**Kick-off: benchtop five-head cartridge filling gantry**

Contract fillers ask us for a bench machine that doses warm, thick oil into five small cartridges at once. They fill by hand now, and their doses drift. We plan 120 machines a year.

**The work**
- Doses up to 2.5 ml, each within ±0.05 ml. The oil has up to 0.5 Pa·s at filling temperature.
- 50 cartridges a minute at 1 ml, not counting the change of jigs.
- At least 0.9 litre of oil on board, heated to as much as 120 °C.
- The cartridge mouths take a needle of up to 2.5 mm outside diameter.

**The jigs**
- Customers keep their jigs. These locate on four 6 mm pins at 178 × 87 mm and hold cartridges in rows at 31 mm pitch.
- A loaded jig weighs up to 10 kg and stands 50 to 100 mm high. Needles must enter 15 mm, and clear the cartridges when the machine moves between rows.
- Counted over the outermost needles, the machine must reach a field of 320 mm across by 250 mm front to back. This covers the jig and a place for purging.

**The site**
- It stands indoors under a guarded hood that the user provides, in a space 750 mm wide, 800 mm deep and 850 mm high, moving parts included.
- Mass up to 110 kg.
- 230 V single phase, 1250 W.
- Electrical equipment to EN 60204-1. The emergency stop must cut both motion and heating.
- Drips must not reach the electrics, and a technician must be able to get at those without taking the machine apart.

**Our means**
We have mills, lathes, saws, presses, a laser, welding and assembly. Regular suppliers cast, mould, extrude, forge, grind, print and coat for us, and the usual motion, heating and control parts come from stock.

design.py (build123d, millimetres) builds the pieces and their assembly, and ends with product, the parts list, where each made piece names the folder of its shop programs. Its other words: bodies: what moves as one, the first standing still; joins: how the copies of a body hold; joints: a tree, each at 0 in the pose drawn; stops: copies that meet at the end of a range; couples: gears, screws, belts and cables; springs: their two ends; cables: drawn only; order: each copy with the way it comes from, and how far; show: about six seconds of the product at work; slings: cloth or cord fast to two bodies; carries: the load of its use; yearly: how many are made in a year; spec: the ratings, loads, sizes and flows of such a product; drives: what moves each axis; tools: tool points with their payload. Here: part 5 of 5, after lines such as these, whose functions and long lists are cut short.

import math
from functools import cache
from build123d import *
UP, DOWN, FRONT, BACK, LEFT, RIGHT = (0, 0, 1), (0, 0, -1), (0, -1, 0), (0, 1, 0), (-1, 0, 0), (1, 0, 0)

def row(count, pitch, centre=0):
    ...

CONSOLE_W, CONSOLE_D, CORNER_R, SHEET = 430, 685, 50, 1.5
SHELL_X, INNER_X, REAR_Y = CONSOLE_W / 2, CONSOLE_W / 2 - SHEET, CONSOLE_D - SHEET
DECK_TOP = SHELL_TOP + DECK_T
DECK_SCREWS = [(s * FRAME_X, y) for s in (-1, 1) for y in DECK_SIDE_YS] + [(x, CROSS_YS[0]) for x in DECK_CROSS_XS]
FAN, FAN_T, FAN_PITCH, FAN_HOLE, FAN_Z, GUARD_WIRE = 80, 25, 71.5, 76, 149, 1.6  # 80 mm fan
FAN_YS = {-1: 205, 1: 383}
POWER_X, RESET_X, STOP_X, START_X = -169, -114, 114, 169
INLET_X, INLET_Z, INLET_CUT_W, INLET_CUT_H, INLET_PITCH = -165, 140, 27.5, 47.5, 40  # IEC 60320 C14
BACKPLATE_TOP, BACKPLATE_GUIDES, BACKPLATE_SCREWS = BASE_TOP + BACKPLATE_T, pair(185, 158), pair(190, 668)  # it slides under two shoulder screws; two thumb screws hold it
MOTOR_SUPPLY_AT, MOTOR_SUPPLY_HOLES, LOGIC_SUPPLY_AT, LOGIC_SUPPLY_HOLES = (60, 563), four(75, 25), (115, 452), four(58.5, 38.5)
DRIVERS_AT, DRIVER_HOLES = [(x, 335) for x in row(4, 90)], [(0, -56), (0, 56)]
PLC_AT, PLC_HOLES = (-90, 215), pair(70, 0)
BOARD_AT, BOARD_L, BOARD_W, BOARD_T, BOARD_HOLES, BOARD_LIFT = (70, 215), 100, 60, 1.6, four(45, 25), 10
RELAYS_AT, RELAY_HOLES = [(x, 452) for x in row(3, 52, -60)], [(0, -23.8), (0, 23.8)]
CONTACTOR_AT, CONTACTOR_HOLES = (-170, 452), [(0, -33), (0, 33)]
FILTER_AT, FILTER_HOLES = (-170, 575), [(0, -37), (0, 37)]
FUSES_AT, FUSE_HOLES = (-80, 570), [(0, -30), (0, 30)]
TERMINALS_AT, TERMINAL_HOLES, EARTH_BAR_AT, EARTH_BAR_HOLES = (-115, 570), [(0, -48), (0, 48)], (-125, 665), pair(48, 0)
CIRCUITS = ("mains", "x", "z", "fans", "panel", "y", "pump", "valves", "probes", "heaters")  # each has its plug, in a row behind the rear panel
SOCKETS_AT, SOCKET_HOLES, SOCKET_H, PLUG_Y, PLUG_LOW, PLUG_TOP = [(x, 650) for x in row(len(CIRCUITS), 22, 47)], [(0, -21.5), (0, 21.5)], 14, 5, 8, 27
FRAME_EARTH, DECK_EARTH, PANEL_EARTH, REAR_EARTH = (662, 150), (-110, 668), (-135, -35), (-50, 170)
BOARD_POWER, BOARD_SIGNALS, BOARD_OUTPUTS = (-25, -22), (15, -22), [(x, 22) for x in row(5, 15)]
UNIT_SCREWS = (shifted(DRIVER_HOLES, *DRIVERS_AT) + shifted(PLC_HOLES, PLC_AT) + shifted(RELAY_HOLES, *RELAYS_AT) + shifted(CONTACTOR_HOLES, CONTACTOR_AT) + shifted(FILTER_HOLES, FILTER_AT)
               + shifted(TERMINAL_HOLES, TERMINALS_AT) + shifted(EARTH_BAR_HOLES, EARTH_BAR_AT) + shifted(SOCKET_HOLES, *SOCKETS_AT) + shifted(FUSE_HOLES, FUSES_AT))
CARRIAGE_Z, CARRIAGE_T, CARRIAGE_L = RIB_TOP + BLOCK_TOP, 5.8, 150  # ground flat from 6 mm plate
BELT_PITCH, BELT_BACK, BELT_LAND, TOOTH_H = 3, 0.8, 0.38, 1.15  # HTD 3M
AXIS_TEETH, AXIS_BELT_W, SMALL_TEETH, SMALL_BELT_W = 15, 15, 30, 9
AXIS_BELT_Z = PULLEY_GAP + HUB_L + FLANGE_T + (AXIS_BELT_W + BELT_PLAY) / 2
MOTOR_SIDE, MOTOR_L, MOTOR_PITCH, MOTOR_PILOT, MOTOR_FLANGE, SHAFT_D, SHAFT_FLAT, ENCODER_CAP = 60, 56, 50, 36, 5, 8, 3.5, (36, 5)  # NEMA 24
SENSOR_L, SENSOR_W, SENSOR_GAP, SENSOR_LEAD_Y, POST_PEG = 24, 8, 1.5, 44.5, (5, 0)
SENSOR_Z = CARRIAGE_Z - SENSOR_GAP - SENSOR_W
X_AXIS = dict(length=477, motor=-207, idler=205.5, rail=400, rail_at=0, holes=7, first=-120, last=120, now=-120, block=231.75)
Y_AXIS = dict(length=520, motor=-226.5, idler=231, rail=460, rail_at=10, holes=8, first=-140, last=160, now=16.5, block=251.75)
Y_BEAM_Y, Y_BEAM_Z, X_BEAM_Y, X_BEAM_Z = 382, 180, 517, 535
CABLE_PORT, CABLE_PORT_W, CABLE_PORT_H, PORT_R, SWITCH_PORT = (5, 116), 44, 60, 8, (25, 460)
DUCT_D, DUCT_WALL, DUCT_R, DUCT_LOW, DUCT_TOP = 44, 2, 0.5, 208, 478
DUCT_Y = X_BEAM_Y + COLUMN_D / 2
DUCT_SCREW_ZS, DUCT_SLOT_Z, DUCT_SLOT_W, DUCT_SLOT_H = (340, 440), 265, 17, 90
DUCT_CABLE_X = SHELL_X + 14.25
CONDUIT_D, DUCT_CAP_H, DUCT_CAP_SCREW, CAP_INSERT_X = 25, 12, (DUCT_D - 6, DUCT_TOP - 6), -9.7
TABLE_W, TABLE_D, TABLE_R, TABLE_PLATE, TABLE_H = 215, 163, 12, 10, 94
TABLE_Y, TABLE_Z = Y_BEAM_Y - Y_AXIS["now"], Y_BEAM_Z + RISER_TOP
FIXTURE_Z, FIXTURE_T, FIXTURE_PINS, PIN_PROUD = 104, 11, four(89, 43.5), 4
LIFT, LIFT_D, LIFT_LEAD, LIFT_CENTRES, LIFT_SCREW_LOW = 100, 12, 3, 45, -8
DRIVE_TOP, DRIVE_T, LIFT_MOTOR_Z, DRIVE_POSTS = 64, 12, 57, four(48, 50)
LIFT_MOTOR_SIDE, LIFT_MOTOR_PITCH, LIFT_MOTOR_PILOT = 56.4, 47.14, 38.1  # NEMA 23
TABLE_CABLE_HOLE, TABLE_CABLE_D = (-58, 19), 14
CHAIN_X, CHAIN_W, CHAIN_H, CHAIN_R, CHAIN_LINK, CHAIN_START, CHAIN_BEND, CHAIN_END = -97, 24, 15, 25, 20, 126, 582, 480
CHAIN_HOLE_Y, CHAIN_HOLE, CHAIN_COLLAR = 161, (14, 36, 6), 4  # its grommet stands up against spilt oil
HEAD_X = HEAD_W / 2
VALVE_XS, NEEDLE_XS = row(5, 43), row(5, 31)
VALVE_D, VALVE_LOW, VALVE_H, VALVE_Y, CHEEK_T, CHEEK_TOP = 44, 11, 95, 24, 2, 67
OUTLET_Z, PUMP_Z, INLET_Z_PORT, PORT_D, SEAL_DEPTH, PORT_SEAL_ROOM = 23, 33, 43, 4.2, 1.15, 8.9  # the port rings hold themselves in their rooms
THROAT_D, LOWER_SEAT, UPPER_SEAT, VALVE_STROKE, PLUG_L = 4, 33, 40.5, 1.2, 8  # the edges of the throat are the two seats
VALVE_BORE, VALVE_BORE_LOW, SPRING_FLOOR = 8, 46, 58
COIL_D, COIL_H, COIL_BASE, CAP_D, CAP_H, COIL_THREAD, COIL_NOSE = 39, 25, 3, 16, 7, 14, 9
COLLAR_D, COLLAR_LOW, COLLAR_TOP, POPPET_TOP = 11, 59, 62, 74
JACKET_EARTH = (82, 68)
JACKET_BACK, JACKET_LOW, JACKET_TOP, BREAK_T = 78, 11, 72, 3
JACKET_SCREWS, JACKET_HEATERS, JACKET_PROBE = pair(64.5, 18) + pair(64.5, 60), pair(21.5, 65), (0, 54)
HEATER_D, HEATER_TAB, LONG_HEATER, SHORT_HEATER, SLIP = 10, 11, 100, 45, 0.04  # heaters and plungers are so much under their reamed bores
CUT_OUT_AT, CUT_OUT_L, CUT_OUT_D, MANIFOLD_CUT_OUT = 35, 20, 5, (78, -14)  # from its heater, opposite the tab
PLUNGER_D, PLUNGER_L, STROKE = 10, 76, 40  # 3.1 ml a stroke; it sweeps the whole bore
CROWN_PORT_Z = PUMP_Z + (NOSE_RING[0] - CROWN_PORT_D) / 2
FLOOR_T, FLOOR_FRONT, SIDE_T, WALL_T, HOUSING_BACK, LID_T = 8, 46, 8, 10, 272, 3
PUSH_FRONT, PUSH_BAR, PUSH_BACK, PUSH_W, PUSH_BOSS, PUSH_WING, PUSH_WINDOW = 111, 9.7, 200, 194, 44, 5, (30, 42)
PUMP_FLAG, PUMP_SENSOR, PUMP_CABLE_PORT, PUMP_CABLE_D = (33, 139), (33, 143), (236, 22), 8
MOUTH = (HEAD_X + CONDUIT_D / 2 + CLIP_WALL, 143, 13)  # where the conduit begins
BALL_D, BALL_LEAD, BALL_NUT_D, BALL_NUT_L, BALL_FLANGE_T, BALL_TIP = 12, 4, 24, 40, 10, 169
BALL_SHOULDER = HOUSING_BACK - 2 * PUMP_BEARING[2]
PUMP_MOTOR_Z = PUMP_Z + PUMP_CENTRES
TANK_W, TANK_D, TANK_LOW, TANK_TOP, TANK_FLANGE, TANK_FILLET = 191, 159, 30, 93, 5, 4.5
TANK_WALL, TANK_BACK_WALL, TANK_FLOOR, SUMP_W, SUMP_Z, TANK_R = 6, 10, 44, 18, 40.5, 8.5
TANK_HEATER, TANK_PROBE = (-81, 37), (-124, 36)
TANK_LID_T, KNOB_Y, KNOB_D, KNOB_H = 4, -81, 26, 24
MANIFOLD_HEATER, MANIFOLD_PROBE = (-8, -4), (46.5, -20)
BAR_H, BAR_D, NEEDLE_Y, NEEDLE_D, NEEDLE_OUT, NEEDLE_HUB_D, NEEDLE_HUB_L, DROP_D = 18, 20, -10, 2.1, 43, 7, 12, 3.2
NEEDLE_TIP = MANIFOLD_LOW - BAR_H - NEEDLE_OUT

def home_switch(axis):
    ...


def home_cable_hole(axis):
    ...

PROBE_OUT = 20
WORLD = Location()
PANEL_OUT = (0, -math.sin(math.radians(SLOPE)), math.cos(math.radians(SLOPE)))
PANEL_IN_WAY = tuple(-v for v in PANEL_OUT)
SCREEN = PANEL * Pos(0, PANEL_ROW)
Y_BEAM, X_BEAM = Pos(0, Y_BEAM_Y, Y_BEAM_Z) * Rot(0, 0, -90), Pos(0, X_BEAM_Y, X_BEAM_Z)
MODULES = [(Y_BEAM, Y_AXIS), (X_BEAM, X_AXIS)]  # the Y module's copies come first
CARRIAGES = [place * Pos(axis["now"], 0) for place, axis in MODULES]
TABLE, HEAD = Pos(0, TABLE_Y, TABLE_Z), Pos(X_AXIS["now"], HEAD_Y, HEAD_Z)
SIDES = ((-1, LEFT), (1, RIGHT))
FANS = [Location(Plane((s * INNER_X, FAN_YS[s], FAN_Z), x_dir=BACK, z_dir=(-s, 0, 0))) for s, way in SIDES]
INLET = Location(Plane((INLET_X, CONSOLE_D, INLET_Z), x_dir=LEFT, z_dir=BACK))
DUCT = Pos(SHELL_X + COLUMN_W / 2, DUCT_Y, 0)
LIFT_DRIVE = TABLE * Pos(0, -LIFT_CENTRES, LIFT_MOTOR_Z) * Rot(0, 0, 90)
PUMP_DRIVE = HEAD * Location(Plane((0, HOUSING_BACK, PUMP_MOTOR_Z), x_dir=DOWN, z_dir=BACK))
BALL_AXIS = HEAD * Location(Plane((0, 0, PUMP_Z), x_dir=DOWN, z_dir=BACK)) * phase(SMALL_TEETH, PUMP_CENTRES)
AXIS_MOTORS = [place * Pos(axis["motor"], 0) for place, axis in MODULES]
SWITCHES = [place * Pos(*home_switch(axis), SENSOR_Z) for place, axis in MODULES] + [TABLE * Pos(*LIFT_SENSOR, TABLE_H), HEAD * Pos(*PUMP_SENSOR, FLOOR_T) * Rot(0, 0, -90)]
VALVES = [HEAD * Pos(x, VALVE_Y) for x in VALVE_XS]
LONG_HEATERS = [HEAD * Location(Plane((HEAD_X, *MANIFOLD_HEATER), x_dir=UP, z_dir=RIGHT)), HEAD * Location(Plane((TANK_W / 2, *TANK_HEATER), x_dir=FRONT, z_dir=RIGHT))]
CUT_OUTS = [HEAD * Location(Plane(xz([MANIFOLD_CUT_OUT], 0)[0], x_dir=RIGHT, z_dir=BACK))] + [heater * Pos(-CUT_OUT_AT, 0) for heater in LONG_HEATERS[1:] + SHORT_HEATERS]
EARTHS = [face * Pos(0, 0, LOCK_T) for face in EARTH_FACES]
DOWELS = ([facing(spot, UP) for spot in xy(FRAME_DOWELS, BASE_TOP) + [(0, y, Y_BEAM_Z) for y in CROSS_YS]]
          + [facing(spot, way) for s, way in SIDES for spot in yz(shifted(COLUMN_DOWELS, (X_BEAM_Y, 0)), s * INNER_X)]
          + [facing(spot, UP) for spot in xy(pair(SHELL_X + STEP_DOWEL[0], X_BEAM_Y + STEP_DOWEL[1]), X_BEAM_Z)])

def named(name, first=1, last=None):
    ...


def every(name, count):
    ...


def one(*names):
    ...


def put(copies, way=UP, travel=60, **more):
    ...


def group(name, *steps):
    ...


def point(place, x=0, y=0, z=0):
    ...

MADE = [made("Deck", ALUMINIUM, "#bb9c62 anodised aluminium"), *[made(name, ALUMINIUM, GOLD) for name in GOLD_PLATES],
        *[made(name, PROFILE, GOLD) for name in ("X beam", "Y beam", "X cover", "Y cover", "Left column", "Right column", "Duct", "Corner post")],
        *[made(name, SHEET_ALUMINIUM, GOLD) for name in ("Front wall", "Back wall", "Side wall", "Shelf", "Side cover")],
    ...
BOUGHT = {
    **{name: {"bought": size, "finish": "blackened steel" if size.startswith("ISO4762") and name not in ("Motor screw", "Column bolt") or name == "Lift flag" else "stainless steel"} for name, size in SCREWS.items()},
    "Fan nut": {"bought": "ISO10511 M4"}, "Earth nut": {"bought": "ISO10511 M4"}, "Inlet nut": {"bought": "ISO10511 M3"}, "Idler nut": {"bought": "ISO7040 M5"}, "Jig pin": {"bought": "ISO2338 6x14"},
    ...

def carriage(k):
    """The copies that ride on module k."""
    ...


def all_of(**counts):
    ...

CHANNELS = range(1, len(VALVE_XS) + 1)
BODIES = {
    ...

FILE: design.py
    "head": carriage(2) + one("Pump floor", "Pump wall", "Rear plate", "Pump cover", "Belt cover", "Bearing housing", "Pump motor", "Pump belt", "Heat break", "Jacket", "Valve block", "Manifold", "Face plate", "Needle bar", "Tank")
    + one("Left pump side", "Right pump side", "Pump grommet", "Conduit clip", "Clip screw", "Heater plug", "Front pad", "Left pad", "Right pad", "Bottom pad", "Face pad", "Hot sign") + named("Thermal cut-out", 1, 4) + named("Motor screw", 13, 16) + named("Motor nut", 5, 8)
    + ["Home switch-4", "Switch screw-2", "Earth washer-5", "Earth tag-5", "Earth screw-3"]
    + all_of(Gasket=5, Bore_plug=5, Head_screw=4, Floor_screw=6, Side_screw=8, Top_screw=4, Belt_cover_screw=4, Pump_rail=2, Pump_rail_screw=8, Housing_screw=4, Screw_bearing=2, Jacket_screw=4, Valve_block_screw=4, Cylinder=5, Cylinder_seal=5,
             Plunger_seal=10, Seal_spacer=5, Gland=5, Valve_spring=5, Valve_coil=5, Valve_cap=5, Port_seal=10, Long_face_screw=4, Short_face_screw=8, Needle=5, Needle_seal=5, Needle_bar_screw=4, Tank_screw=4,
             Long_heater=2, Short_heater=2, Heater_screw=8, Temperature_probe=3, Pump_stop=2, Side_cover=2, Side_cover_screw=4),
    "plungers": one("Push block", "Flag screw", "Ball nut") + all_of(Pump_block=2, Push_screw=8, Plunger=5, Plunger_screw=5, Plunger_washer=5, Wave_washer=5, Ball_nut_screw=4),
    "pump screw": one("Ball screw", "Lock nut", "Small pulley") + ["Set screw-5"] + every("Screw bearing inner", 2),
    "pump motor": ["Pump rotor-1", "Motor pulley-2", "Set screw-4"],
    **{f"poppet {k}": [f"{name}-{k}" for name in ("Poppet", "Stem", "Poppet seal", "Armature")] for k in CHANNELS},
    "lid": one("Tank lid", "Lid pad", "Lid seal", "Knob", "Knob screw"),
    "left fan": ["Fan wheel-1"], "right fan": ["Fan wheel-2"],
}


def slide(name, on, moves, at, axis, low, high, **more):
    return {"name": name, "type": "slide", "on": on, "moves": moves, "at": at, "axis": list(axis), "range": [low, high], **more}


def hinge(name, on, at, axis=UP):
    return {"name": name, "type": "hinge", "on": on, "moves": name, "at": at, "axis": list(axis)}


Y_FRONT, Y_BACK, X_TRAVEL = Y_AXIS["now"] - Y_AXIS["last"], Y_AXIS["now"] - Y_AXIS["first"], X_AXIS["last"] - X_AXIS["first"]
BELT_RATIO = 360 / (AXIS_TEETH * BELT_PITCH)  # degrees a millimetre
JOINTS = [
    slide("y", "frame", "table", point(CARRIAGES[0], z=CARRIAGE_Z), BACK, Y_FRONT, Y_BACK),
    slide("z", "table", "lift", point(TABLE, z=FIXTURE_Z), UP, 0, LIFT),
    slide("x", "frame", "head", point(CARRIAGES[1], z=CARRIAGE_Z), RIGHT, 0, X_TRAVEL),
    slide("pump", "head", "plungers", point(HEAD, 0, PUSH_BACK, PUMP_Z), BACK, 0, STROKE),
    *[slide(f"valve {k}", "head", f"poppet {k}", point(valve, z=VALVE_BORE_LOW), UP, 0, VALVE_STROKE) for k, valve in zip(CHANNELS, VALVES)],
    slide("lid", "head", "lid", point(HEAD, 0, KNOB_Y, TANK_TOP), UP, 0, 40, loose=True),
    hinge("y motor", "frame", point(AXIS_MOTORS[0])), hinge("y idler", "frame", point(Y_BEAM, Y_AXIS["idler"], 0, AXIS_BELT_Z)),
    hinge("x motor", "frame", point(AXIS_MOTORS[1])), hinge("x idler", "frame", point(X_BEAM, X_AXIS["idler"], 0, AXIS_BELT_Z)),
    hinge("lift spindle", "table", point(TABLE, z=DRIVE_TOP)), hinge("lift motor", "table", point(LIFT_DRIVE)),
    hinge("pump screw", "head", point(BALL_AXIS, z=BALL_SHOULDER), BACK), hinge("pump motor", "head", point(PUMP_DRIVE), BACK),
    hinge("left fan", "frame", point(FANS[0]), RIGHT), hinge("right fan", "frame", point(FANS[1]), LEFT),
]
COUPLES = [
    {"follows": "y motor", "drive": "y", "ratio": -BELT_RATIO, "between": ["Axis pulley-1", "Belt clamp-1"], "belt": "Y belt-1"},
    {"follows": "y idler", "drive": "y motor", "between": ["Idler-1", "Axis pulley-1"], "belt": "Y belt-1"},
    {"follows": "x motor", "drive": "x", "ratio": BELT_RATIO, "between": ["Axis pulley-2", "Belt clamp-2"], "belt": "X belt-1"},
    {"follows": "x idler", "drive": "x motor", "between": ["Idler-2", "Axis pulley-2"], "belt": "X belt-1"},
    {"follows": "lift spindle", "drive": "z", "ratio": -360 / LIFT_LEAD, "between": ["Lift nut-1", "Lift screw-1"], "unit": True},
    {"follows": "lift motor", "drive": "lift spindle", "between": ["Motor pulley-1", "Spindle pulley-1"], "belt": "Lift belt-1"},
    {"follows": "pump screw", "drive": "pump", "ratio": -360 / BALL_LEAD, "between": ["Ball screw-1", "Ball nut-1"], "unit": True},
    {"follows": "pump motor", "drive": "pump screw", "between": ["Motor pulley-2", "Small pulley-1"], "belt": "Pump belt-1"},
]
STOPS = [{"joint": joint, "at": at, "between": between} for joint, at, between in (
    ("y", Y_BACK, ["Carriage plate-1", "Buffer-1"]), ("y", Y_FRONT, ["Carriage plate-1", "Buffer-3"]), ("x", 0, ["Carriage plate-2", "Buffer-5"]), ("x", X_TRAVEL, ["Carriage plate-2", "Buffer-7"]),
    ("z", 0, ["Fixture plate-1", "Lift stop-1"]), ("z", LIFT, ["Rod end-1", "Stop sleeve-1"]), ("pump", 0, ["Push block-1", "Pump stop-1"]), ("pump", STROKE, ["Ball nut-1", "Bearing housing-1"]),
    *[(f"valve {k}", 0, [f"Poppet-{k}", "Valve block-1"]) for k in CHANNELS], *[(f"valve {k}", VALVE_STROKE, [f"Stem-{k}", "Valve block-1"]) for k in CHANNELS])]
# Rated is half of the motors' holding torque. Belts: 1.2 N m / 7.16 mm. Lift: 1.2 N m on a 3 mm lead at 32 %. Pump: 2 N m on a 4 mm lead at 90 %.
# Valves: the coil's pull at the start of its stroke, on a block at 120 C.
DRIVES = [
    {"joint": "y", "by": ["Axis motor-1", "Axis rotor-1"], "rated": 83, "peak": 167, "speed": 300},
    {"joint": "x", "by": ["Axis motor-2", "Axis rotor-2"], "rated": 83, "peak": 167, "speed": 300},
    {"joint": "z", "by": ["Lift motor-1", "Lift rotor-1"], "rated": 400, "peak": 800, "speed": 50},
    {"joint": "pump", "by": ["Pump motor-1", "Pump rotor-1"], "rated": 1400, "peak": 2800, "speed": 40},
    *[{"joint": f"valve {k}", "by": [f"Valve coil-{k}", f"Armature-{k}"], "rated": 28, "peak": 28, "speed": 20} for k in CHANNELS],
]


def module(k, letter, along, rail_screws_used):
    return [group(f"{letter} drive", put([f"Axis motor-{k}", f"Axis rotor-{k}"]), put(named("Axis pulley", k)), put(named("Set screw", k), along, 12)),
            group(f"{letter} clamp", put(named("Belt clamp", k)), put(named("Clamp insert", 2 * k - 1, 2 * k))),
            group(f"{letter} module", put(one(f"{letter} beam")), put(every(f"{letter} rail", 2)), put(rail_screws_used), put(named("Switch post", k)), put(named("Home switch", k)), put(named("Switch post screw", k)),
                  put(every(f"{letter} block", 4), along, 500), put([f"@{letter} drive"], DOWN), put(named("Motor screw", 4 * k - 3, 4 * k), DOWN, 70),
                  put([f"Idler-{k}", f"Idler sleeve-{k}"]), put(named("Idler screw", k), DOWN), put(named("Idler nut", k)), {"put": one(f"{letter} belt"), "in_place": "wound"}, put([f"@{letter} clamp"])),
            group(f"{letter} carriage", put(named("Carriage plate", k)), put(named("Block dowel", 2 * k - 1, 2 * k)), put(named("Riser", 2 * k - 1, 2 * k)), put(named("Riser dowel", 2 * k - 1, 2 * k)))]


def end_stop(k, way, first_post=None):
    posts = [put(named("Buffer post", first_post, first_post + 1), way)] if first_post else []
    return [group(f"end stop {k}", put(named("End block", k)), posts, put(named("Buffer", 2 * k - 1, 2 * k), way)), put([f"@end stop {k}"]), put(named("End block screw", 2 * k - 1, 2 * k))]


def earthed(way, k, last, first=()):
    return [put([copy], way, 20) for copy in (*first, f"Earth washer-{k}", f"Earth tag-{k}", last)]


Y_RAIL_SCREWS, X_RAIL_SCREWS = 2 * Y_AXIS["holes"], 2 * X_AXIS["holes"]
# Screws on the table, the head and the pulleys go in with threadlocker; earth screws go in dry. The rails are pushed against their shoulders, and the end plates are bedded in sealant.
# Each belt clamp is pressed on while its beam is open, with a strip laid under the belt; the carriage plate is screwed to it afterwards.
ORDER = [
    put(one("Base plate")), put(every("Dowel", 4) + every("Backplate guide", 2)), put(every("Side frame", 2)), put(every("Frame screw", 8), DOWN, 25), put(every("Foot", 4), DOWN, 15),
    put(one("Hatch"), DOWN, 20), put(every("Hatch screw", 4), DOWN, 15), *earthed(RIGHT, 1, "Earth screw-1"),
    put(every("Cross member", 2)), put(named("Cross screw", 1, 4), LEFT), put(named("Cross screw", 5, 8), RIGHT), put(named("Dowel", 5, 6)),
    *module(1, "Y", FRONT, every("Rail screw", Y_RAIL_SCREWS)),
    group("console shell", put(one("Shell")), put(one("Front panel"), PANEL_OUT), earthed(PANEL_IN_WAY, 3, "Earth nut-1", one("Earth stud")), put(one("Touchscreen", "Display"), PANEL_OUT),
          put(every("Screen clamp", 2), PANEL_IN_WAY, 30), put(every("Screen screw", 2), PANEL_IN_WAY, 15),
          *[put(one(f"{name} switch", f"{name} button"), PANEL_OUT) for name in ("Power", "Reset", "Stop", "Start")], put(every("Panel nut", 4), PANEL_IN_WAY, 50)),
    put(["@console shell"], FRONT, 700), put(named("Shell screw", 1, 3), FRONT), put(named("Shell screw", 4, 7) + named("Dowel", 7, 8), LEFT), put(named("Shell screw", 8, 11) + named("Dowel", 9, 10), RIGHT),
    *[step for k, (s, way) in enumerate(SIDES, 1) for step in (put([f"Fan-{k}", f"Fan wheel-{k}"], (-s, 0, 0), 40), put(named("Fan guard", k), way), put(named("Fan screw", 4 * k - 3, 4 * k), way), put(named("Fan nut", 4 * k - 3, 4 * k), (-s, 0, 0), 12))],
    put(["Port grommet-1"], RIGHT, 14), put(["Port grommet-2"], LEFT, 14), put(["@Y module"], UP, 120), put(every("Beam screw", 4)), *end_stop(1, FRONT, 1), *end_stop(2, BACK),
    put(["Deck seal-1"], RIGHT, 10), put(["Deck seal-2"], LEFT, 10),
    group("deck", put(one("Deck")), put(every("End plate", 2) + one("Deck grommet")), put(every("End plate screw", 4), DOWN), earthed(DOWN, 2, "Earth screw-2")),
    put(["@deck"]), put(every("Deck screw", len(DECK_SCREWS))), put(["@Y carriage"]), put(named("Block screw", 1, 16) + named("Clamp screw", 1, 2)),
    put(one("Y cover")), put(named("Y cover screw", 1, 2), BACK), put(named("Y cover screw", 3, 4), FRONT), put(one("Cable chain"), UP, 80), put(every("Chain screw", 2)),

    group("table box", put(one("Table bottom")), put(every("Corner post", 4)), put(named("Post screw", 1, 4), DOWN), put(one("Front wall", "Back wall") + every("Side wall", 2), UP, 90)),
    put(["@table box"]), put(every("Table screw", 4), UP, 100),
    *[step for k in (1, 2) for step in (group(f"stop rod {k}", put(named("Stop rod", k)), put(named("Rod end", k), DOWN), put(named("Rod end screw", k), DOWN)), put([f"@stop rod {k}"], UP, 140))],
    group("lift motor", put(one("Lift motor", "Lift rotor")), put(one("Motor pulley")), put(["Set screw-3"], BACK, 12)),
    group("spindle", put(one("Spindle")), put(one("Spindle pulley"), DOWN), put(one("Spindle set screw"), BACK, 12), put(one("Spindle spacer"), DOWN), put(one("Lift nut")), put(every("Lift nut screw", 3))),
    group("table top", put(one("Table top")), put(every("Guide bush", 2) + every("Lift stop", 2) + ["Home switch-3"]), put(one("Switch screw")), put(every("Stop bush", 2), DOWN), put(every("Stop sleeve", 2), DOWN)),

    group("lift drive", put(one("Drive plate")), *[put([f"Spindle bearing-{k}", f"Spindle bearing inner-{k}"]) for k in (1, 2)], put(one("Retainer") + every("Motor nut", 4)), put(every("Retainer screw", 4)),
          put(["@spindle"], UP, 90), put(["Spindle spacer-2"], DOWN, 80), put(one("Circlip"), DOWN, 80), put(["@lift motor"], DOWN), put(named("Motor screw", 9, 12), DOWN, 70), {"put": one("Lift belt"), "in_place": "wound"},
          put(every("Drive spacer", 4)), put(every("Lower spacer screw", 4), DOWN), put(["@table top"]), put(every("Upper spacer screw", 4))),
    put(["@lift drive"], UP, 120), put(named("Post screw", 5, 8)),
    group("lift screw", put(one("Lift screw")), put(one("Lift hub")), put(one("Tongue washer")), put(one("Tongue screw"))),
    group("fixture", put(one("Fixture plate")), put(every("Jig pin", 4)), put(["@lift screw"], DOWN), put(every("Hub screw", 4) + every("Guide rod", 2) + one("Lift flag"), DOWN), put(every("Fixture screw", 2))),
    put(["@fixture"], UP, 150), put(named("Fixture screw", 3, 4)),  # the motor turns the nut, and draws the screw in
    put(one("Shelf"), BACK, 10), put(every("Shelf screw", 2) + one("Table grommet"), BACK, 15), put(every("Tray pin", 3)), put(every("Tray nut", 3), DOWN, 8), put(one("Tray")),

    put(one("Left column"), LEFT), put(named("Column bolt", 1, 4), LEFT), put(one("Right column"), RIGHT), put(named("Column bolt", 5, 8), RIGHT), put(named("Dowel", 11, 12)),
    group("duct cap", put(one("Duct cap")), put(one("Cap insert"), LEFT)),
    group("duct", put(one("Duct")), put(one("Duct grommet"), BACK, 10), put(["@duct cap"]), put(one("Cap screw"), RIGHT)), put(["@duct"], BACK), put(every("Duct screw", 2), BACK),
    *module(2, "X", RIGHT, named("Rail screw", Y_RAIL_SCREWS + 1, Y_RAIL_SCREWS + X_RAIL_SCREWS)),
    put(["@X module"], UP, 130), *end_stop(3, RIGHT, 3), *end_stop(4, LEFT, 5), put(named("Column screw", 1, 6), LEFT), put(named("Column screw", 7, 12), RIGHT),
    put(["@X carriage"]), put(named("Block screw", 17, 32) + named("Clamp screw", 3, 4)), put(one("X cover")), put(every("X cover screw", 4)),

    # The head is built, leak-tested and calibrated on the bench, and comes off the carriage by four screws from below.
    *[group(f"valve {k}", put(named("Poppet", k)), put(named("Poppet seal", k), DOWN), put(named("Valve spring", k)), put([f"Valve coil-{k}", f"Armature-{k}"])) for k in CHANNELS],
    group("metering block", put(one("Valve block")), *[put([f"@valve {k}"], UP, 100) for k in CHANNELS], put(every("Stem", 5), DOWN), put(every("Valve cap", 5)), put(every("Bore plug", 5), DOWN),
          put(every("Cylinder seal", 5), BACK), put(every("Cylinder", 5), BACK), put(named("Plunger seal", 1, 5), BACK), put(every("Seal spacer", 5), BACK), put(named("Plunger seal", 6, 10), BACK),
          put(every("Gland", 5), BACK), put(every("Plunger", 5), BACK, 90), put(every("Port seal", 10), FRONT)),
    group("pusher", put(one("Push block")), put(one("Flag screw"), DOWN)),
    group("pump drive", put(one("Pump motor", "Pump rotor")), put(["Motor pulley-2"], BACK), put(["Set screw-4"], DOWN, 12)),
    group("needle bar", put(one("Needle bar")), put(every("Needle", 5), UP, 70), put(every("Needle seal", 5))),
    group("manifold", put(one("Manifold")), put(every("Gasket", 5), FRONT), put(one("Face plate"), FRONT), put(every("Short face screw", 8), FRONT), put(["@needle bar"], DOWN), put(every("Needle bar screw", 4), DOWN),
          put(["Temperature probe-2"] + one("Thermal cut-out"), BACK), put(["Heater screw-5"], BACK)),
    group("head", put(one("Pump floor")), put(one("Left pump side", "Right pump side")), put(one("Pump grommet"), RIGHT), put(one("Pump wall")), put(every("Floor screw", 6), DOWN), put(named("Side screw", 1, 4), FRONT),
          put(every("Pump stop", 2), BACK), put(every("Pump rail", 2)), put(every("Pump rail screw", 8)), put(every("Pump block", 2), BACK, 130), put(["Home switch-4"]), put(["Switch screw-2"]),
          put(["@pusher"]), put(every("Push screw", 8)), put(one("Heat break"), FRONT), put(one("Jacket"), FRONT), put(every("Jacket screw", 4), FRONT),
          put(["@metering block"], FRONT, 130), put(every("Valve block screw", 4), FRONT), *[put(every(name, 5), BACK, 160) for name in ("Plunger washer", "Wave washer", "Plunger screw")],
          put(one("Ball nut", "Ball screw"), BACK, 110), put(every("Ball nut screw", 4), BACK), put(one("Bearing housing"), BACK), *[put([f"Screw bearing-{k}", f"Screw bearing inner-{k}"], BACK) for k in (1, 2)],
          put(one("Lock nut"), BACK), put(one("Rear plate"), BACK), put(named("Side screw", 5, 8) + every("Housing screw", 4) + named("Motor nut", 5, 8), BACK), put(one("Pump cover")), put(every("Top screw", 4)),
          put(["@pump drive"], FRONT), {"put": named("Motor screw", 13, 16), "path": [[0, -110, 0], [0, 0, 80]]}, put(one("Small pulley"), BACK), put(["Set screw-5"], (Vector(point(BALL_AXIS, 1)) - Vector(point(BALL_AXIS))), 8),
          {"put": one("Pump belt"), "in_place": "wound"}, put(one("Belt cover"), BACK), put(every("Belt cover screw", 4), BACK),
          *[[put(named("Side cover", k), way), put(named("Side cover screw", 2 * k - 1, 2 * k), way)] for k, (s, way) in enumerate(SIDES, 1)],
          put(["@manifold"], FRONT), put(every("Long face screw", 4), FRONT), put(one("Tank"), FRONT), put(every("Tank screw", 4), FRONT), put(one("Heater plug"), LEFT),
          put(every("Long heater", 2) + ["Temperature probe-3", "Thermal cut-out-2"], RIGHT, 120), put(named("Heater screw", 1, 2) + ["Heater screw-6"], RIGHT),
          put(every("Short heater", 2) + named("Thermal cut-out", 3, 4) + ["Temperature probe-1"]), put(named("Heater screw", 3, 4) + named("Heater screw", 7, 8)), earthed(UP, 5, "Earth screw-3"),
          put(one("Conduit clip"), RIGHT), put(one("Clip screw"), RIGHT),
          put(one("Left pad"), LEFT), put(one("Right pad"), RIGHT), put(one("Front pad"), FRONT), put(one("Bottom pad"), DOWN), put(one("Face pad"), FRONT), put(one("Hot sign"), FRONT)),
    put(["@head"], UP, 140), put(every("Head screw", 4), DOWN),
    group("lid", put(one("Tank lid")), put(one("Lid pad")), put(one("Knob")), put(one("Knob screw") + one("Lid seal"), DOWN)), put(["@lid"]),

    # The backplate is wired on the bench, and goes in last; the machine's leads are plugged into it from behind.
    group("electrics", put(one("Backplate")), put(one("Motor supply", "Logic supply")), put(every("Motor supply screw", 4) + every("Logic supply screw", 4), DOWN),
          put(every("Stepper driver", 4) + every("Heater relay", 3) + every("Socket", len(CIRCUITS) - 1) + one("Mains socket", "Terminal strip", "Fuse block", "PLC", "Contactor", "Mains filter", "Earth bar") + every("Board standoff", 4), UP, 90),
          put(one("Valve board"), UP, 90), put(every("Unit screw", len(UNIT_SCREWS)) + every("Board screw", 4), UP, 90)),
    put(["@electrics"], BACK, 560), put(every("Backplate screw", 2) + every("Plug", len(CIRCUITS) - 1) + one("Mains plug"), UP, 25),
    group("rear panel", put(one("Rear panel")), earthed(FRONT, 4, "Earth nut-2", ["Earth stud-2"]), put(one("Mains inlet"), BACK), put(every("Inlet screw", 2), BACK), put(every("Inlet nut", 2), FRONT)),
    put(["@rear panel"], BACK), put(named("Shell screw", 12, 15), BACK),
]


def valves(lift):
    return {f"valve {k}": lift for k in CHANNELS}


def on(body, place, *corners):
    return [(body, (place * Pos(*corner)).position) for corner in corners]


def fixed(*corners):
    return on("frame", WORLD, *corners)


def course(bend, corners):
    """Points and headings along these corners, each rounded to the bend's radius, or as far as it has room."""
    legs = [b - a for (_, a), (_, b) in zip(corners, corners[1:])]
    points = [(*corners[0], legs[0].normalized())]
    for k, (body, corner) in enumerate(corners[1:-1]):
        a, b = legs[k], legs[k + 1]
        room = min(a.length * (0.48 if k else 0.95), b.length * (0.48 if k < len(legs) - 2 else 0.95))
        back = min(max(bend * math.tan(math.radians(a.get_angle(b)) / 2), 2), room)
        points += [(body, corner - a.normalized() * back, a.normalized()), (body, corner + b.normalized() * back, b.normalized())]
    return points + [(*corners[-1], legs[-1].normalized())]


def drawn(d, points, finish="black rubber"):
    return {"d": d, "finish": finish, "through": [[body, [round(v, 2) for v in spot], [round(v, 3) for v in heading]] for body, spot, heading in points]}


def down_to(terminal, level):
    return fixed((*terminal[:2], level), terminal)


def lead(d, corners, terminal, level, finish="black rubber"):
    """From a part, across the console at this level, and down into a terminal."""
    return drawn(d, course(5 * d, corners + down_to(terminal, level)), finish)


def jumper(d, start, terminal, level, finish="grey rubber"):
    return lead(d, down_to(start, level)[::-1], terminal, level, finish)


def terminal_of(centre, x, y, z):
    return centre[0] + x, centre[1] + y, BACKPLATE_TOP + z


def driver(k, side, y):
    """The drivers of X, Z, Y and pump: power on the right, signals on the left."""
    return terminal_of(DRIVERS_AT[k], 34 * side, y, 20.4)


def plc(side, k):
    return terminal_of(PLC_AT, 10 * k - 60, 38 * side, 26.4)


def relay(k, side, y):
    return terminal_of(RELAYS_AT[k], 18.5 * side, y, 13.8)


def fuse(side, k):
    return terminal_of(FUSES_AT, 9 * side, 14 * k - 14, 18)


def contactor(side, y):
    return terminal_of(CONTACTOR_AT, 18.5 * side, y, 42)


def strip(side, k):
    return terminal_of(TERMINALS_AT, 11 * side, 11 * k - 38.5, 10.8)


def earth_bar(k):
    return terminal_of(EARTH_BAR_AT, 11 * k - 38.5, 0, 12)


def socket(circuit, x=0, y=-11):
    return terminal_of(SOCKETS_AT[CIRCUITS.index(circuit)], x, y, SOCKET_H)


def plug(circuit, k=0):
    return terminal_of(SOCKETS_AT[CIRCUITS.index(circuit)], 3 - 6 * (k % 2), PLUG_Y - 6 + 5.5 * (k // 2), PLUG_TOP)


def plugged(d, corners, circuit, k, side, level, finish="grey rubber"):
    """Past the Y motor on this side, and down into a plug."""
    return lead(d, corners + fixed((PAST_MOTOR[0] * side, PAST_MOTOR[1], level)), plug(circuit, k), level, finish)


def motor_supply(k):
    return terminal_of(MOTOR_SUPPLY_AT, -113, 12 * k - 44, 27)


def logic_supply(k):
    return terminal_of(LOGIC_SUPPLY_AT, -73, 10 * k - 38, 16)


def board(spot, plug=7):
    return terminal_of(BOARD_AT, *spot, BOARD_LIFT + BOARD_T + plug)


def from_panel(x, deep):
    return on("frame", SCREEN, (x, 0, -deep), (x, 0, -deep - 22))


def from_switch(k, level):
    """The lead of a module's home switch: out of its end, over the rail, and down through the beam to this level."""
    place, axis = MODULES[k]
    x, z = home_switch(axis)[0], SENSOR_Z + SENSOR_W / 2
    return on("frame", place, (x - 16, 0, z), (x - 28, 0, z), (*home_cable_hole(axis), z), (*home_cable_hole(axis), level - place.position.Z))


def through_chain(x):
    """From the table's back wall, along the chain and down through the deck."""
    low, high, hole = DECK_TOP + CHAIN_H / 2, DECK_TOP + CHAIN_H / 2 + 2 * CHAIN_R, TABLE_CABLE_HOLE[0] + x
    return (on("table", TABLE, (hole, 104, TABLE_CABLE_HOLE[1])) + on("table", WORLD, (CHAIN_X + x, TABLE_Y + 110, high - 3), (CHAIN_X + x, CHAIN_END + 16, high - 3)),
            [("table", Vector(CHAIN_X + x, CHAIN_BEND, high), Vector(BACK)), ("table", Vector(CHAIN_X + x, CHAIN_BEND + CHAIN_R, low + CHAIN_R), Vector(DOWN))],
            fixed((CHAIN_X + x, CHAIN_BEND, low), (CHAIN_X + x, CHAIN_HOLE_Y - 8, low), (CHAIN_X + x, CHAIN_HOLE_Y - 8, 145)))


def table_lead(d, x, corners, terminal):
    start, bend, end = through_chain(x)
    return drawn(d, course(5 * d, corners + start) + bend + course(5 * d, end + fixed((-PAST_MOTOR[0], PAST_MOTOR[1], 145)) + down_to(terminal, 145)))


CONDUIT = [("head", Vector(point(HEAD, *MOUTH)), Vector(BACK)), ("head", Vector(point(HEAD, 178, 236, 7)), Vector(0.88, 0.47, -0.05).normalized()),
           ("frame", Vector(point(DUCT, 0, DUCT_D / 2, DUCT_TOP + 2)), Vector(DOWN)), ("frame", Vector(point(DUCT, 0, DUCT_D / 2, DUCT_TOP - 20)), Vector(DOWN))]
PORT_Y, PORT_Z, PAST_MOTOR = X_BEAM_Y + CABLE_PORT[0], CABLE_PORT[1], (75, 645)
TRUNK = CONDUIT + course(28, [CONDUIT[-1][:2]] + fixed((DUCT_CABLE_X, DUCT_Y + DUCT_D / 2, DUCT_SLOT_Z + 30), (DUCT_CABLE_X, PORT_Y, DUCT_SLOT_Z - 38), (DUCT_CABLE_X, PORT_Y, PORT_Z), (190, PORT_Y, PORT_Z)))[1:]
LAYS = [(0, 0)] + [(r * math.cos(2 * math.pi * k / n), r * math.sin(2 * math.pi * k / n)) for r, n in ((4, 6), (7, 9)) for k in range(n)]


def head_lead(lay, d, corners, terminal, finish="black rubber"):
    """From a part of the head into the conduit, in its lay through duct and column, and down into a terminal."""
    aside, way = Vector(LAYS[lay][0], 0, LAYS[lay][1]), []
    for (_, _, a), (body, spot, b) in zip(TRUNK[:1] + TRUNK, TRUNK):
        aside -= (a + b) * (aside.dot(b) / (1 + a.dot(b)))
        way.append((body, spot + aside, b))
    (_, first, inward), (_, last, outward) = way[0], way[-1]
    start = course(5 * d, on("head", HEAD, *corners) + [("head", first - inward * 24), ("head", first)])
    end = course(5 * d, [("frame", last), ("frame", last + outward * 25)] + down_to(terminal, last.Z))
    return drawn(d, start + way[1:-1] + end, finish)


def head_earth(lay, corners, terminal):
    """A green and yellow wire, and the black heat sleeve that it wears as far as the conduit."""
    wire = head_lead(lay, 2.5, corners, terminal, EARTH_WIRE)
    return [wire, {"d": 3, "finish": HOT_LEAD, "through": wire["through"][:2 * len(corners) + 2]}]


EARTH_WIRE, HOT_LEAD, RED_LEAD, COIL_LEAD_Z, SIDE_OUT = "#9ab82a rubber", "black silicone", "#a02820 rubber", VALVE_H + 17, HEAD_X + 13
DRIVEN = ("x", "z", "y", "pump")  # in the order of their drivers
# A drawn cable holds all the cores of what it serves. All that is not on the backplate, but for the earths, reaches it through the ten plugs.
# 230 V, 6.3 A fuse: inlet, power switch, filter, terminal strip; from there the 24 V supply, and through two poles of the contactor the 48 V supply. No mains leaves the console.
# 48 V 21 A: four stepper drivers (X and Y 3 A and pump 4 A, each with its encoder; Z 2.8 A), with step and direction from the PLC. The lift's screw locks itself and needs no brake.
# Heaters, 48 V 14.6 A: tank 250 W, manifold 250 W, jacket 2 x 100 W, on 0.75 mm2 cores. Each is fed by its zone's relay, through a thermal cut-out of its own.
# Each zone has a 7.5 A fuse ahead of its relay, and two poles of its own in the heaters' plug: 5.2 A a pole at most.
# 24 V 6.5 A: PLC 0.35 A, touchscreen 0.2 A, two fans 0.2 A, valve board with five coils 5 A when cold, contactor coil 0.2 A.
# One contact of the stop button lies in the contactor's coil circuit, so it cuts motors and heaters, and with the third pole the valve board's 24 V feed; the contactor holds itself, and only reset draws it in again.
# The second contacts of stop and reset, start, four home switches and three Pt100 go to the PLC's inputs.
# Earth: from the inlet to the frame and to the earth bar; from the bar to the front panel and on to the power switch, to the rear panel, the deck and the head, each on bare metal and a serrated washer.
CABLES = [
    drawn(6, course(30, fixed((INLET_X, CONSOLE_D - 28, INLET_Z + 12), (INLET_X, 470, 152), (POWER_X, 160, 152)) + from_panel(POWER_X, 34)[::-1]), "grey rubber"),
    lead(6, from_panel(POWER_X + 1, 34) + fixed((POWER_X + 8, 160, 144)), plug("mains", 2), 144, "grey rubber"),
    jumper(6, socket("mains"), terminal_of(FILTER_AT, 21, 12, 18), 124), jumper(6, terminal_of(FILTER_AT, -21, -20, 18), strip(-1, 0), 118),
    jumper(6, strip(1, 0), logic_supply(7), 118), jumper(6, strip(-1, 2), contactor(1, 22), 137), jumper(6, contactor(1, 8), motor_supply(7), 145),
    drawn(2.5, course(12, on("frame", EARTHS[0], (12, 0, 2), (30, 0, 2)) + on("frame", INLET, (7, -15, -53), (7, -15, -28))), EARTH_WIRE),
    lead(2.5, on("frame", INLET, (-7, -15, -28), (-7, -15, -52)), earth_bar(5), INLET_Z - 15, EARTH_WIRE),
    lead(2.5, on("frame", EARTHS[1], (12, 0, 2), (45, 0, 2)), earth_bar(6), 170, EARTH_WIRE),
    lead(2.5, on("frame", EARTHS[2], (12, 0, 2), (24, 0, 6)) + fixed((PANEL_EARTH[0], 110, 134), (PANEL_EARTH[0], 400, 150)), earth_bar(3), 150, EARTH_WIRE),
    drawn(2.5, course(12, on("frame", EARTHS[2], (12, 0, 2), (26, 0, 4), (30, 0, 56)) + from_panel(POWER_X + 5, 34)[::-1]), EARTH_WIRE),
    lead(2.5, on("frame", EARTHS[3], (12, 0, 2), (40, 0, 2)), earth_bar(7), REAR_EARTH[1] - 60, EARTH_WIRE),
    jumper(2.5, earth_bar(4), socket("heaters", 6), 108, EARTH_WIRE),

    *[jumper(4.5, motor_supply(k), driver(k, 1, 0), 114 + 5 * k, RED_LEAD) for k in range(4)],
    *[jumper(4, motor_supply(4 + k // 2), fuse(-1, k), 110, RED_LEAD) for k in range(3)],
    *[jumper(4, fuse(1, k), relay(k, -1, 12), 122 + 4 * k, RED_LEAD) for k in range(3)], *[jumper(3, relay(k, 1, 12), socket("heaters", 3 * k - 6), 106 + 4 * k, RED_LEAD) for k in range(3)],
    *[jumper(3, socket("heaters", 3 * k - 6, -15), motor_supply(6), 107 + 4 * k, "black rubber") for k in range(3)],  # each zone's return
    *[jumper(4.5, socket(name, 4), driver(k, 1, 30), 113) for k, name in enumerate(DRIVEN)],
    *[jumper(3, socket(name), driver(k, -1, 30), 110) for k, name in enumerate(DRIVEN) if name != "z"],
    *[jumper(3, socket(name, -4), plc(1, 7 + k), 115) for k, name in enumerate(DRIVEN)],
    *[jumper(3.5, plc(1, 2 * k), driver(k, -1, -35), 110 + 4 * k) for k in range(4)],
    *[jumper(3, plc(1, 1 + 2 * k), relay(k, -1, -12), 129 + 4 * k) for k in range(3)],
    jumper(4, logic_supply(0), plc(1, 12), 114, RED_LEAD), jumper(4, logic_supply(1), contactor(-1, 22), 158, RED_LEAD), jumper(4, contactor(-1, 10), board(BOARD_POWER, 10.2), 158, RED_LEAD), jumper(4, plc(-1, 12), board(BOARD_SIGNALS), 112),
    *[jumper(2.5, socket("valves", 2.5 * k - 5), board(spot), 111) for k, spot in enumerate(BOARD_OUTPUTS)], jumper(4, socket("probes"), plc(1, 11), 114),
    jumper(4, socket("panel", -4), plc(-1, 8), 114), jumper(3, socket("panel"), logic_supply(2), 108, RED_LEAD),
    jumper(2, socket("fans", -2), logic_supply(4), 107, RED_LEAD), jumper(2, socket("fans", 2), logic_supply(5), 104, "black rubber"),
    lead(3, down_to(socket("panel", 4), 112)[::-1] + fixed((-45, 560, 112), (-120, 480, 138)), contactor(-1, -10), 138, RED_LEAD), jumper(3, contactor(-1, 0), logic_supply(3), 148),

    plugged(4, from_panel(0, 24) + fixed((20, 160, 135)), "panel", 0, 1, 135), plugged(3, from_panel(RESET_X, 42) + fixed((RESET_X, 160, 138)), "panel", 1, -1, 138),
    plugged(3, from_panel(START_X, 42) + fixed((150, 160, 140)), "panel", 2, 1, 140), plugged(4, from_panel(STOP_X, 44) + fixed((STOP_X, 160, 146)), "panel", 4, 1, 146, RED_LEAD),
    *[plugged(3, fixed((s * (INNER_X - FAN_T), FAN_YS[s] + 24, FAN_Z + 35), (s * 150, FAN_YS[s] + 24, FAN_Z + 35), (s * 120, FAN_YS[s] + 40, 154)), "fans", s + 1, s, 154, "black rubber") for s, way in SIDES],
    *[lead(d, on("frame", AXIS_MOTORS[0], (x, MOTOR_SIDE / 2, 7 - MOTOR_L), (x, 66, 7 - MOTOR_L)), plug("y", k), Y_BEAM_Z + 7 - MOTOR_L) for k, (d, x) in enumerate(((4.5, 8), (3, 0)))],
    lead(3, from_switch(0, 141), plug("y", 3), 141),
    *[plugged(d, on("frame", AXIS_MOTORS[1], (-DUCT_CABLE_X - X_AXIS["motor"], y, -MOTOR_L)) + fixed((-DUCT_CABLE_X, X_BEAM_Y + y, PORT_Z + 20), (-120, X_BEAM_Y + y, PORT_Z + 20)), "x", k, -1, PORT_Z + 20, "black rubber")
      for k, (d, y) in enumerate(((4.5, 5), (3, -5)))],
    plugged(3, from_switch(1, SWITCH_PORT[1] + 26) + fixed((-199, X_BEAM_Y + SWITCH_PORT[0] + 2, SWITCH_PORT[1]), (-DUCT_CABLE_X, X_BEAM_Y + SWITCH_PORT[0], SWITCH_PORT[1]),
                                                          (-DUCT_CABLE_X, PORT_Y + 10, PORT_Z + 18), (-130, PORT_Y + 10, PORT_Z + 18)), "x", 3, -1, PORT_Z + 18, "black rubber"),
    table_lead(4.5, -2, on("table", TABLE, (-LIFT_MOTOR_SIDE / 2, -LIFT_CENTRES, 14), (TABLE_CABLE_HOLE[0] - 2, -LIFT_CENTRES, TABLE_CABLE_HOLE[1])), plug("z")),
    table_lead(3, 2.5, on("table", SWITCHES[2], (-16, 0, 5.5), (-32, 0, 5.5), (-32, 0, TABLE_CABLE_HOLE[1] - TABLE_H)) + on("table", TABLE, (TABLE_CABLE_HOLE[0] + 2.5, 64, TABLE_CABLE_HOLE[1])), plug("z", 3)),

    drawn(CONDUIT_D, CONDUIT, "black plastic"),
    drawn(13, course(400, on("head", HEAD, (MOUTH[0] + 5, TANK_PROBE[0] + 10, TANK_PROBE[1]), (MOUTH[0] + 3, -70, TANK_PROBE[1] - 1), (MOUTH[0], 90, MOUTH[2]), MOUTH)), "black plastic"),
    *[head_lead(7 + k, 2.5, [(x, VALVE_Y + COIL_D / 2, COIL_LEAD_Z), (x, 76 - 4 * k, COIL_LEAD_Z), (SIDE_OUT + 6 - 2 * k, 78 - 4 * k, COIL_LEAD_Z), (SIDE_OUT + 8 - 2 * k, 118 - 4 * k, 65)], plug("valves", k), HOT_LEAD) for k, x in enumerate(VALVE_XS)],
    *[head_lead(1 + k, 3.5, [(x, y, JACKET_TOP + 5), (x, y, 97 - 4 * k), (SIDE_OUT - 2, y + 4, 95 - 4 * k)], plug("heaters", k), HOT_LEAD) for k, (x, y) in enumerate(JACKET_HEATERS)],
    head_lead(3, 3.5, [(TANK_W / 2 + 5, *TANK_HEATER), (MOUTH[0] - 1, TANK_HEATER[0], TANK_HEATER[1] - 1), (MOUTH[0], 90, MOUTH[2])], plug("heaters", 2), HOT_LEAD),
    head_lead(4, 3.5, [(HEAD_X + 5, *MANIFOLD_HEATER), (MOUTH[0] + 6, *MANIFOLD_HEATER), (MOUTH[0] + 5, 28, -2), (MOUTH[0], 60, MOUTH[2] - 3)], plug("heaters", 3), HOT_LEAD),
    head_lead(12, 2.5, [(*JACKET_PROBE, JACKET_TOP + PROBE_OUT), (*JACKET_PROBE, 108), (SIDE_OUT - 4, JACKET_PROBE[1], 108)], plug("probes"), HOT_LEAD),
    head_lead(13, 2.5, [(TANK_W / 2 + PROBE_OUT, *TANK_PROBE), (MOUTH[0] + 8.5, *TANK_PROBE), (MOUTH[0] + 4, -70, TANK_PROBE[1] - 1), (MOUTH[0], 90, MOUTH[2])], plug("probes", 1), HOT_LEAD),
    head_lead(14, 2.5, [(MANIFOLD_PROBE[0], PROBE_OUT, MANIFOLD_PROBE[1]), (MANIFOLD_PROBE[0], 37, MANIFOLD_PROBE[1]), (SIDE_OUT, 32, -4), (MOUTH[0], 68, MOUTH[2] - 4)], plug("probes", 2), HOT_LEAD),
    *[drawn(1.5, course(8, on("head", lug, (CUT_OUT_L, y, CUT_OUT_D / 2), (CUT_OUT_AT - HEATER_D / 2, y, CUT_OUT_D / 2))), HOT_LEAD) for lug in CUT_OUTS[1:] for y in row(2, 2)],
    *[drawn(1.5, course(8, on("head", CUT_OUTS[0], (CUT_OUT_L, y, CUT_OUT_D / 2), (CUT_OUT_L + 26, y, CUT_OUT_D / 2)) + on("head", LONG_HEATERS[0], (-y, 3, 16), (-y, 3, 5))), HOT_LEAD) for y in row(2, 2)],
    *head_earth(15, [(JACKET_EARTH[0] + 12, JACKET_EARTH[1], JACKET_TOP + 2.5), (SIDE_OUT, JACKET_EARTH[1], JACKET_TOP + 6)], plug("heaters", 4)),
    head_lead(0, 4.5, [(MOTOR_SIDE / 2, 214, PUMP_MOTOR_Z), (70, 214, PUMP_MOTOR_Z - 2), (SIDE_OUT + 2, 180, 84), (MOUTH[0], 119, 66)], plug("pump")),
    head_lead(5, 3, [(MOTOR_SIDE / 2 - 1, 192, PUMP_MOTOR_Z), (70, 192, PUMP_MOTOR_Z - 4), (SIDE_OUT - 2, 165, 84), (MOUTH[0] - 2, 119, 62)], plug("pump", 3)),
    head_lead(6, 3, [(PUMP_SENSOR[0], PUMP_SENSOR[1] + 16, FLOOR_T + 4), (PUMP_SENSOR[0], PUMP_CABLE_PORT[0], FLOOR_T + 4), (HEAD_X - 22, *PUMP_CABLE_PORT), (SIDE_OUT + 4, *PUMP_CABLE_PORT),
                     (SIDE_OUT + 4, 205, 56), (MOUTH[0] + 2, 119, 56)], plug("pump", 4)),
]

PUMP_PORT = point(HEAD, 0, VALVE_Y + 6, CROWN_PORT_Z)
product = {
    "name": "Five-head benchtop cartridge filling gantry",
    "yearly": 120,
    "pieces": {**{name: piece for entry in MADE for name, piece in entry.items()}, **BOUGHT},
    "bodies": BODIES,
    "joins": [["Front panel-1", "Shell-1", "weld"], ["Tray-1", "Shelf-1", "rests"], ["Display-1", "Touchscreen-1", "glue"], *[[f"{name} pad-1", "Tank-1", "glue"] for name in ("Front", "Left", "Right", "Bottom")],
              ["Lid pad-1", "Tank lid-1", "glue"], ["Face pad-1", "Face plate-1", "glue"], ["Hot sign-1", "Front pad-1", "glue"], ["Deck grommet-1", "Deck-1", "press"],
              ["Earth stud-1", "Front panel-1", "weld"], ["Earth stud-2", "Rear panel-1", "weld"], ["Pump grommet-1", "Right pump side-1", "press"], ["Cap insert-1", "Duct cap-1", "press"],
              *[[f"Port grommet-{k}", f"Side frame-{k}", "press"] for k in (1, 2)], ["Duct grommet-1", "Duct-1", "press"], ["Table grommet-1", "Shelf-1", "press"], *[[pin, "Fixture plate-1", "press"] for pin in every("Jig pin", 4)],
              *[[bush, "Table top-1", "glue"] for bush in all_of(Guide_bush=2, Stop_bush=2)], *[[f"Stop sleeve-{k}", f"Stop bush-{k}", "glue"] for k in (1, 2)], *[[strip, "Y beam-1", "glue"] for strip in every("Deck seal", 2)],
              *[[dowel, host, "press"] for dowel, host in zip(every("Dowel", len(DOWELS)), 4 * one("Base plate") + every("Cross member", 2) + 2 * ["Side frame-1"] + 2 * ["Side frame-2"] + one("Left column", "Right column"))],
              *[join for k in range(1, 5) for join in ([f"Clamp insert-{k}", f"Belt clamp-{(k + 1) // 2}", "press"], [f"Block dowel-{k}", f"Carriage plate-{(k + 1) // 2}", "press"], [f"Riser dowel-{k}", f"Riser-{k}", "press"])]],
    "joints": JOINTS,
    "couples": COUPLES,
    "stops": STOPS,
    "drives": DRIVES,
    "tools": [{"on": "Fixture plate-1", "at": point(TABLE, z=FIXTURE_Z + FIXTURE_T), "payload_kg": 10}, {"on": "Needle-3", "at": point(HEAD, 0, NEEDLE_Y, NEEDLE_TIP), "payload_kg": 1.2}],  # the head carries only its oil
    "slings": [["Cable chain-1", "frame", "table"]],
    "springs": [{"copy": f"Valve spring-{k}", "from": ["head", point(valve, z=VALVE_H - COIL_NOSE)], "to": [f"poppet {k}", point(valve, z=COLLAR_TOP)]} for k, valve in zip(CHANNELS, VALVES)],
    "cables": CABLES,
    "order": ORDER,
    "carries": [{"on": ["Fixture plate-1"], "newtons": 100}],
    "show": [{"move": {"y": -110, "x": 74, "pump": 8, **valves(VALVE_STROKE)}, "seconds": 0.6},  # the middle of the tray under the needles, the valves open to the tank
             {"move": valves(0), "seconds": 0.1},
             {"move": {"pump": 0}, "seconds": 0.3},  # primes the needles
             {"move": valves(VALVE_STROKE), "seconds": 0.1},
             {"move": {"y": 45, "x": 105, "z": 50, "pump": STROKE}, "seconds": 1},  # draws oil while the first row comes up
             {"move": {"z": 90, **valves(0)}, "seconds": 0.8},
             {"move": {"pump": STROKE / 2}, "seconds": 0.5},  # fills five cartridges
             {"move": {"z": 70}, "seconds": 0.4},
             {"move": {"x": 136, "y": -10}, "seconds": 0.3},
             {"move": {"z": 90}, "seconds": 0.4},
             {"move": {"pump": 0}, "seconds": 0.5},  # and the next five
             {"move": {"z": 0, "x": 0, "y": 0}, "seconds": 1.8}],
    "spec": {"grams": 98000, "size": [None, 700, 750], "volts": 230, "watts": 1250, "hot": {heater: 120 for heater in every("Long heater", 2) + every("Short heater", 2)},
             "flows": [{"of": "oil", "bar": 1, "in": point(HEAD, 0, -TANK_BACK_WALL + 2, INLET_Z_PORT), "out": PUMP_PORT, "open": valves(VALVE_STROKE), "shut": valves(0), "bore": 1.5},
                       {"of": "oil", "bar": 10, "in": PUMP_PORT, "out": point(HEAD, 0, NEEDLE_Y, NEEDLE_TIP + 2), "open": valves(0), "shut": valves(VALVE_STROKE), "bore": 1.5}]},
}
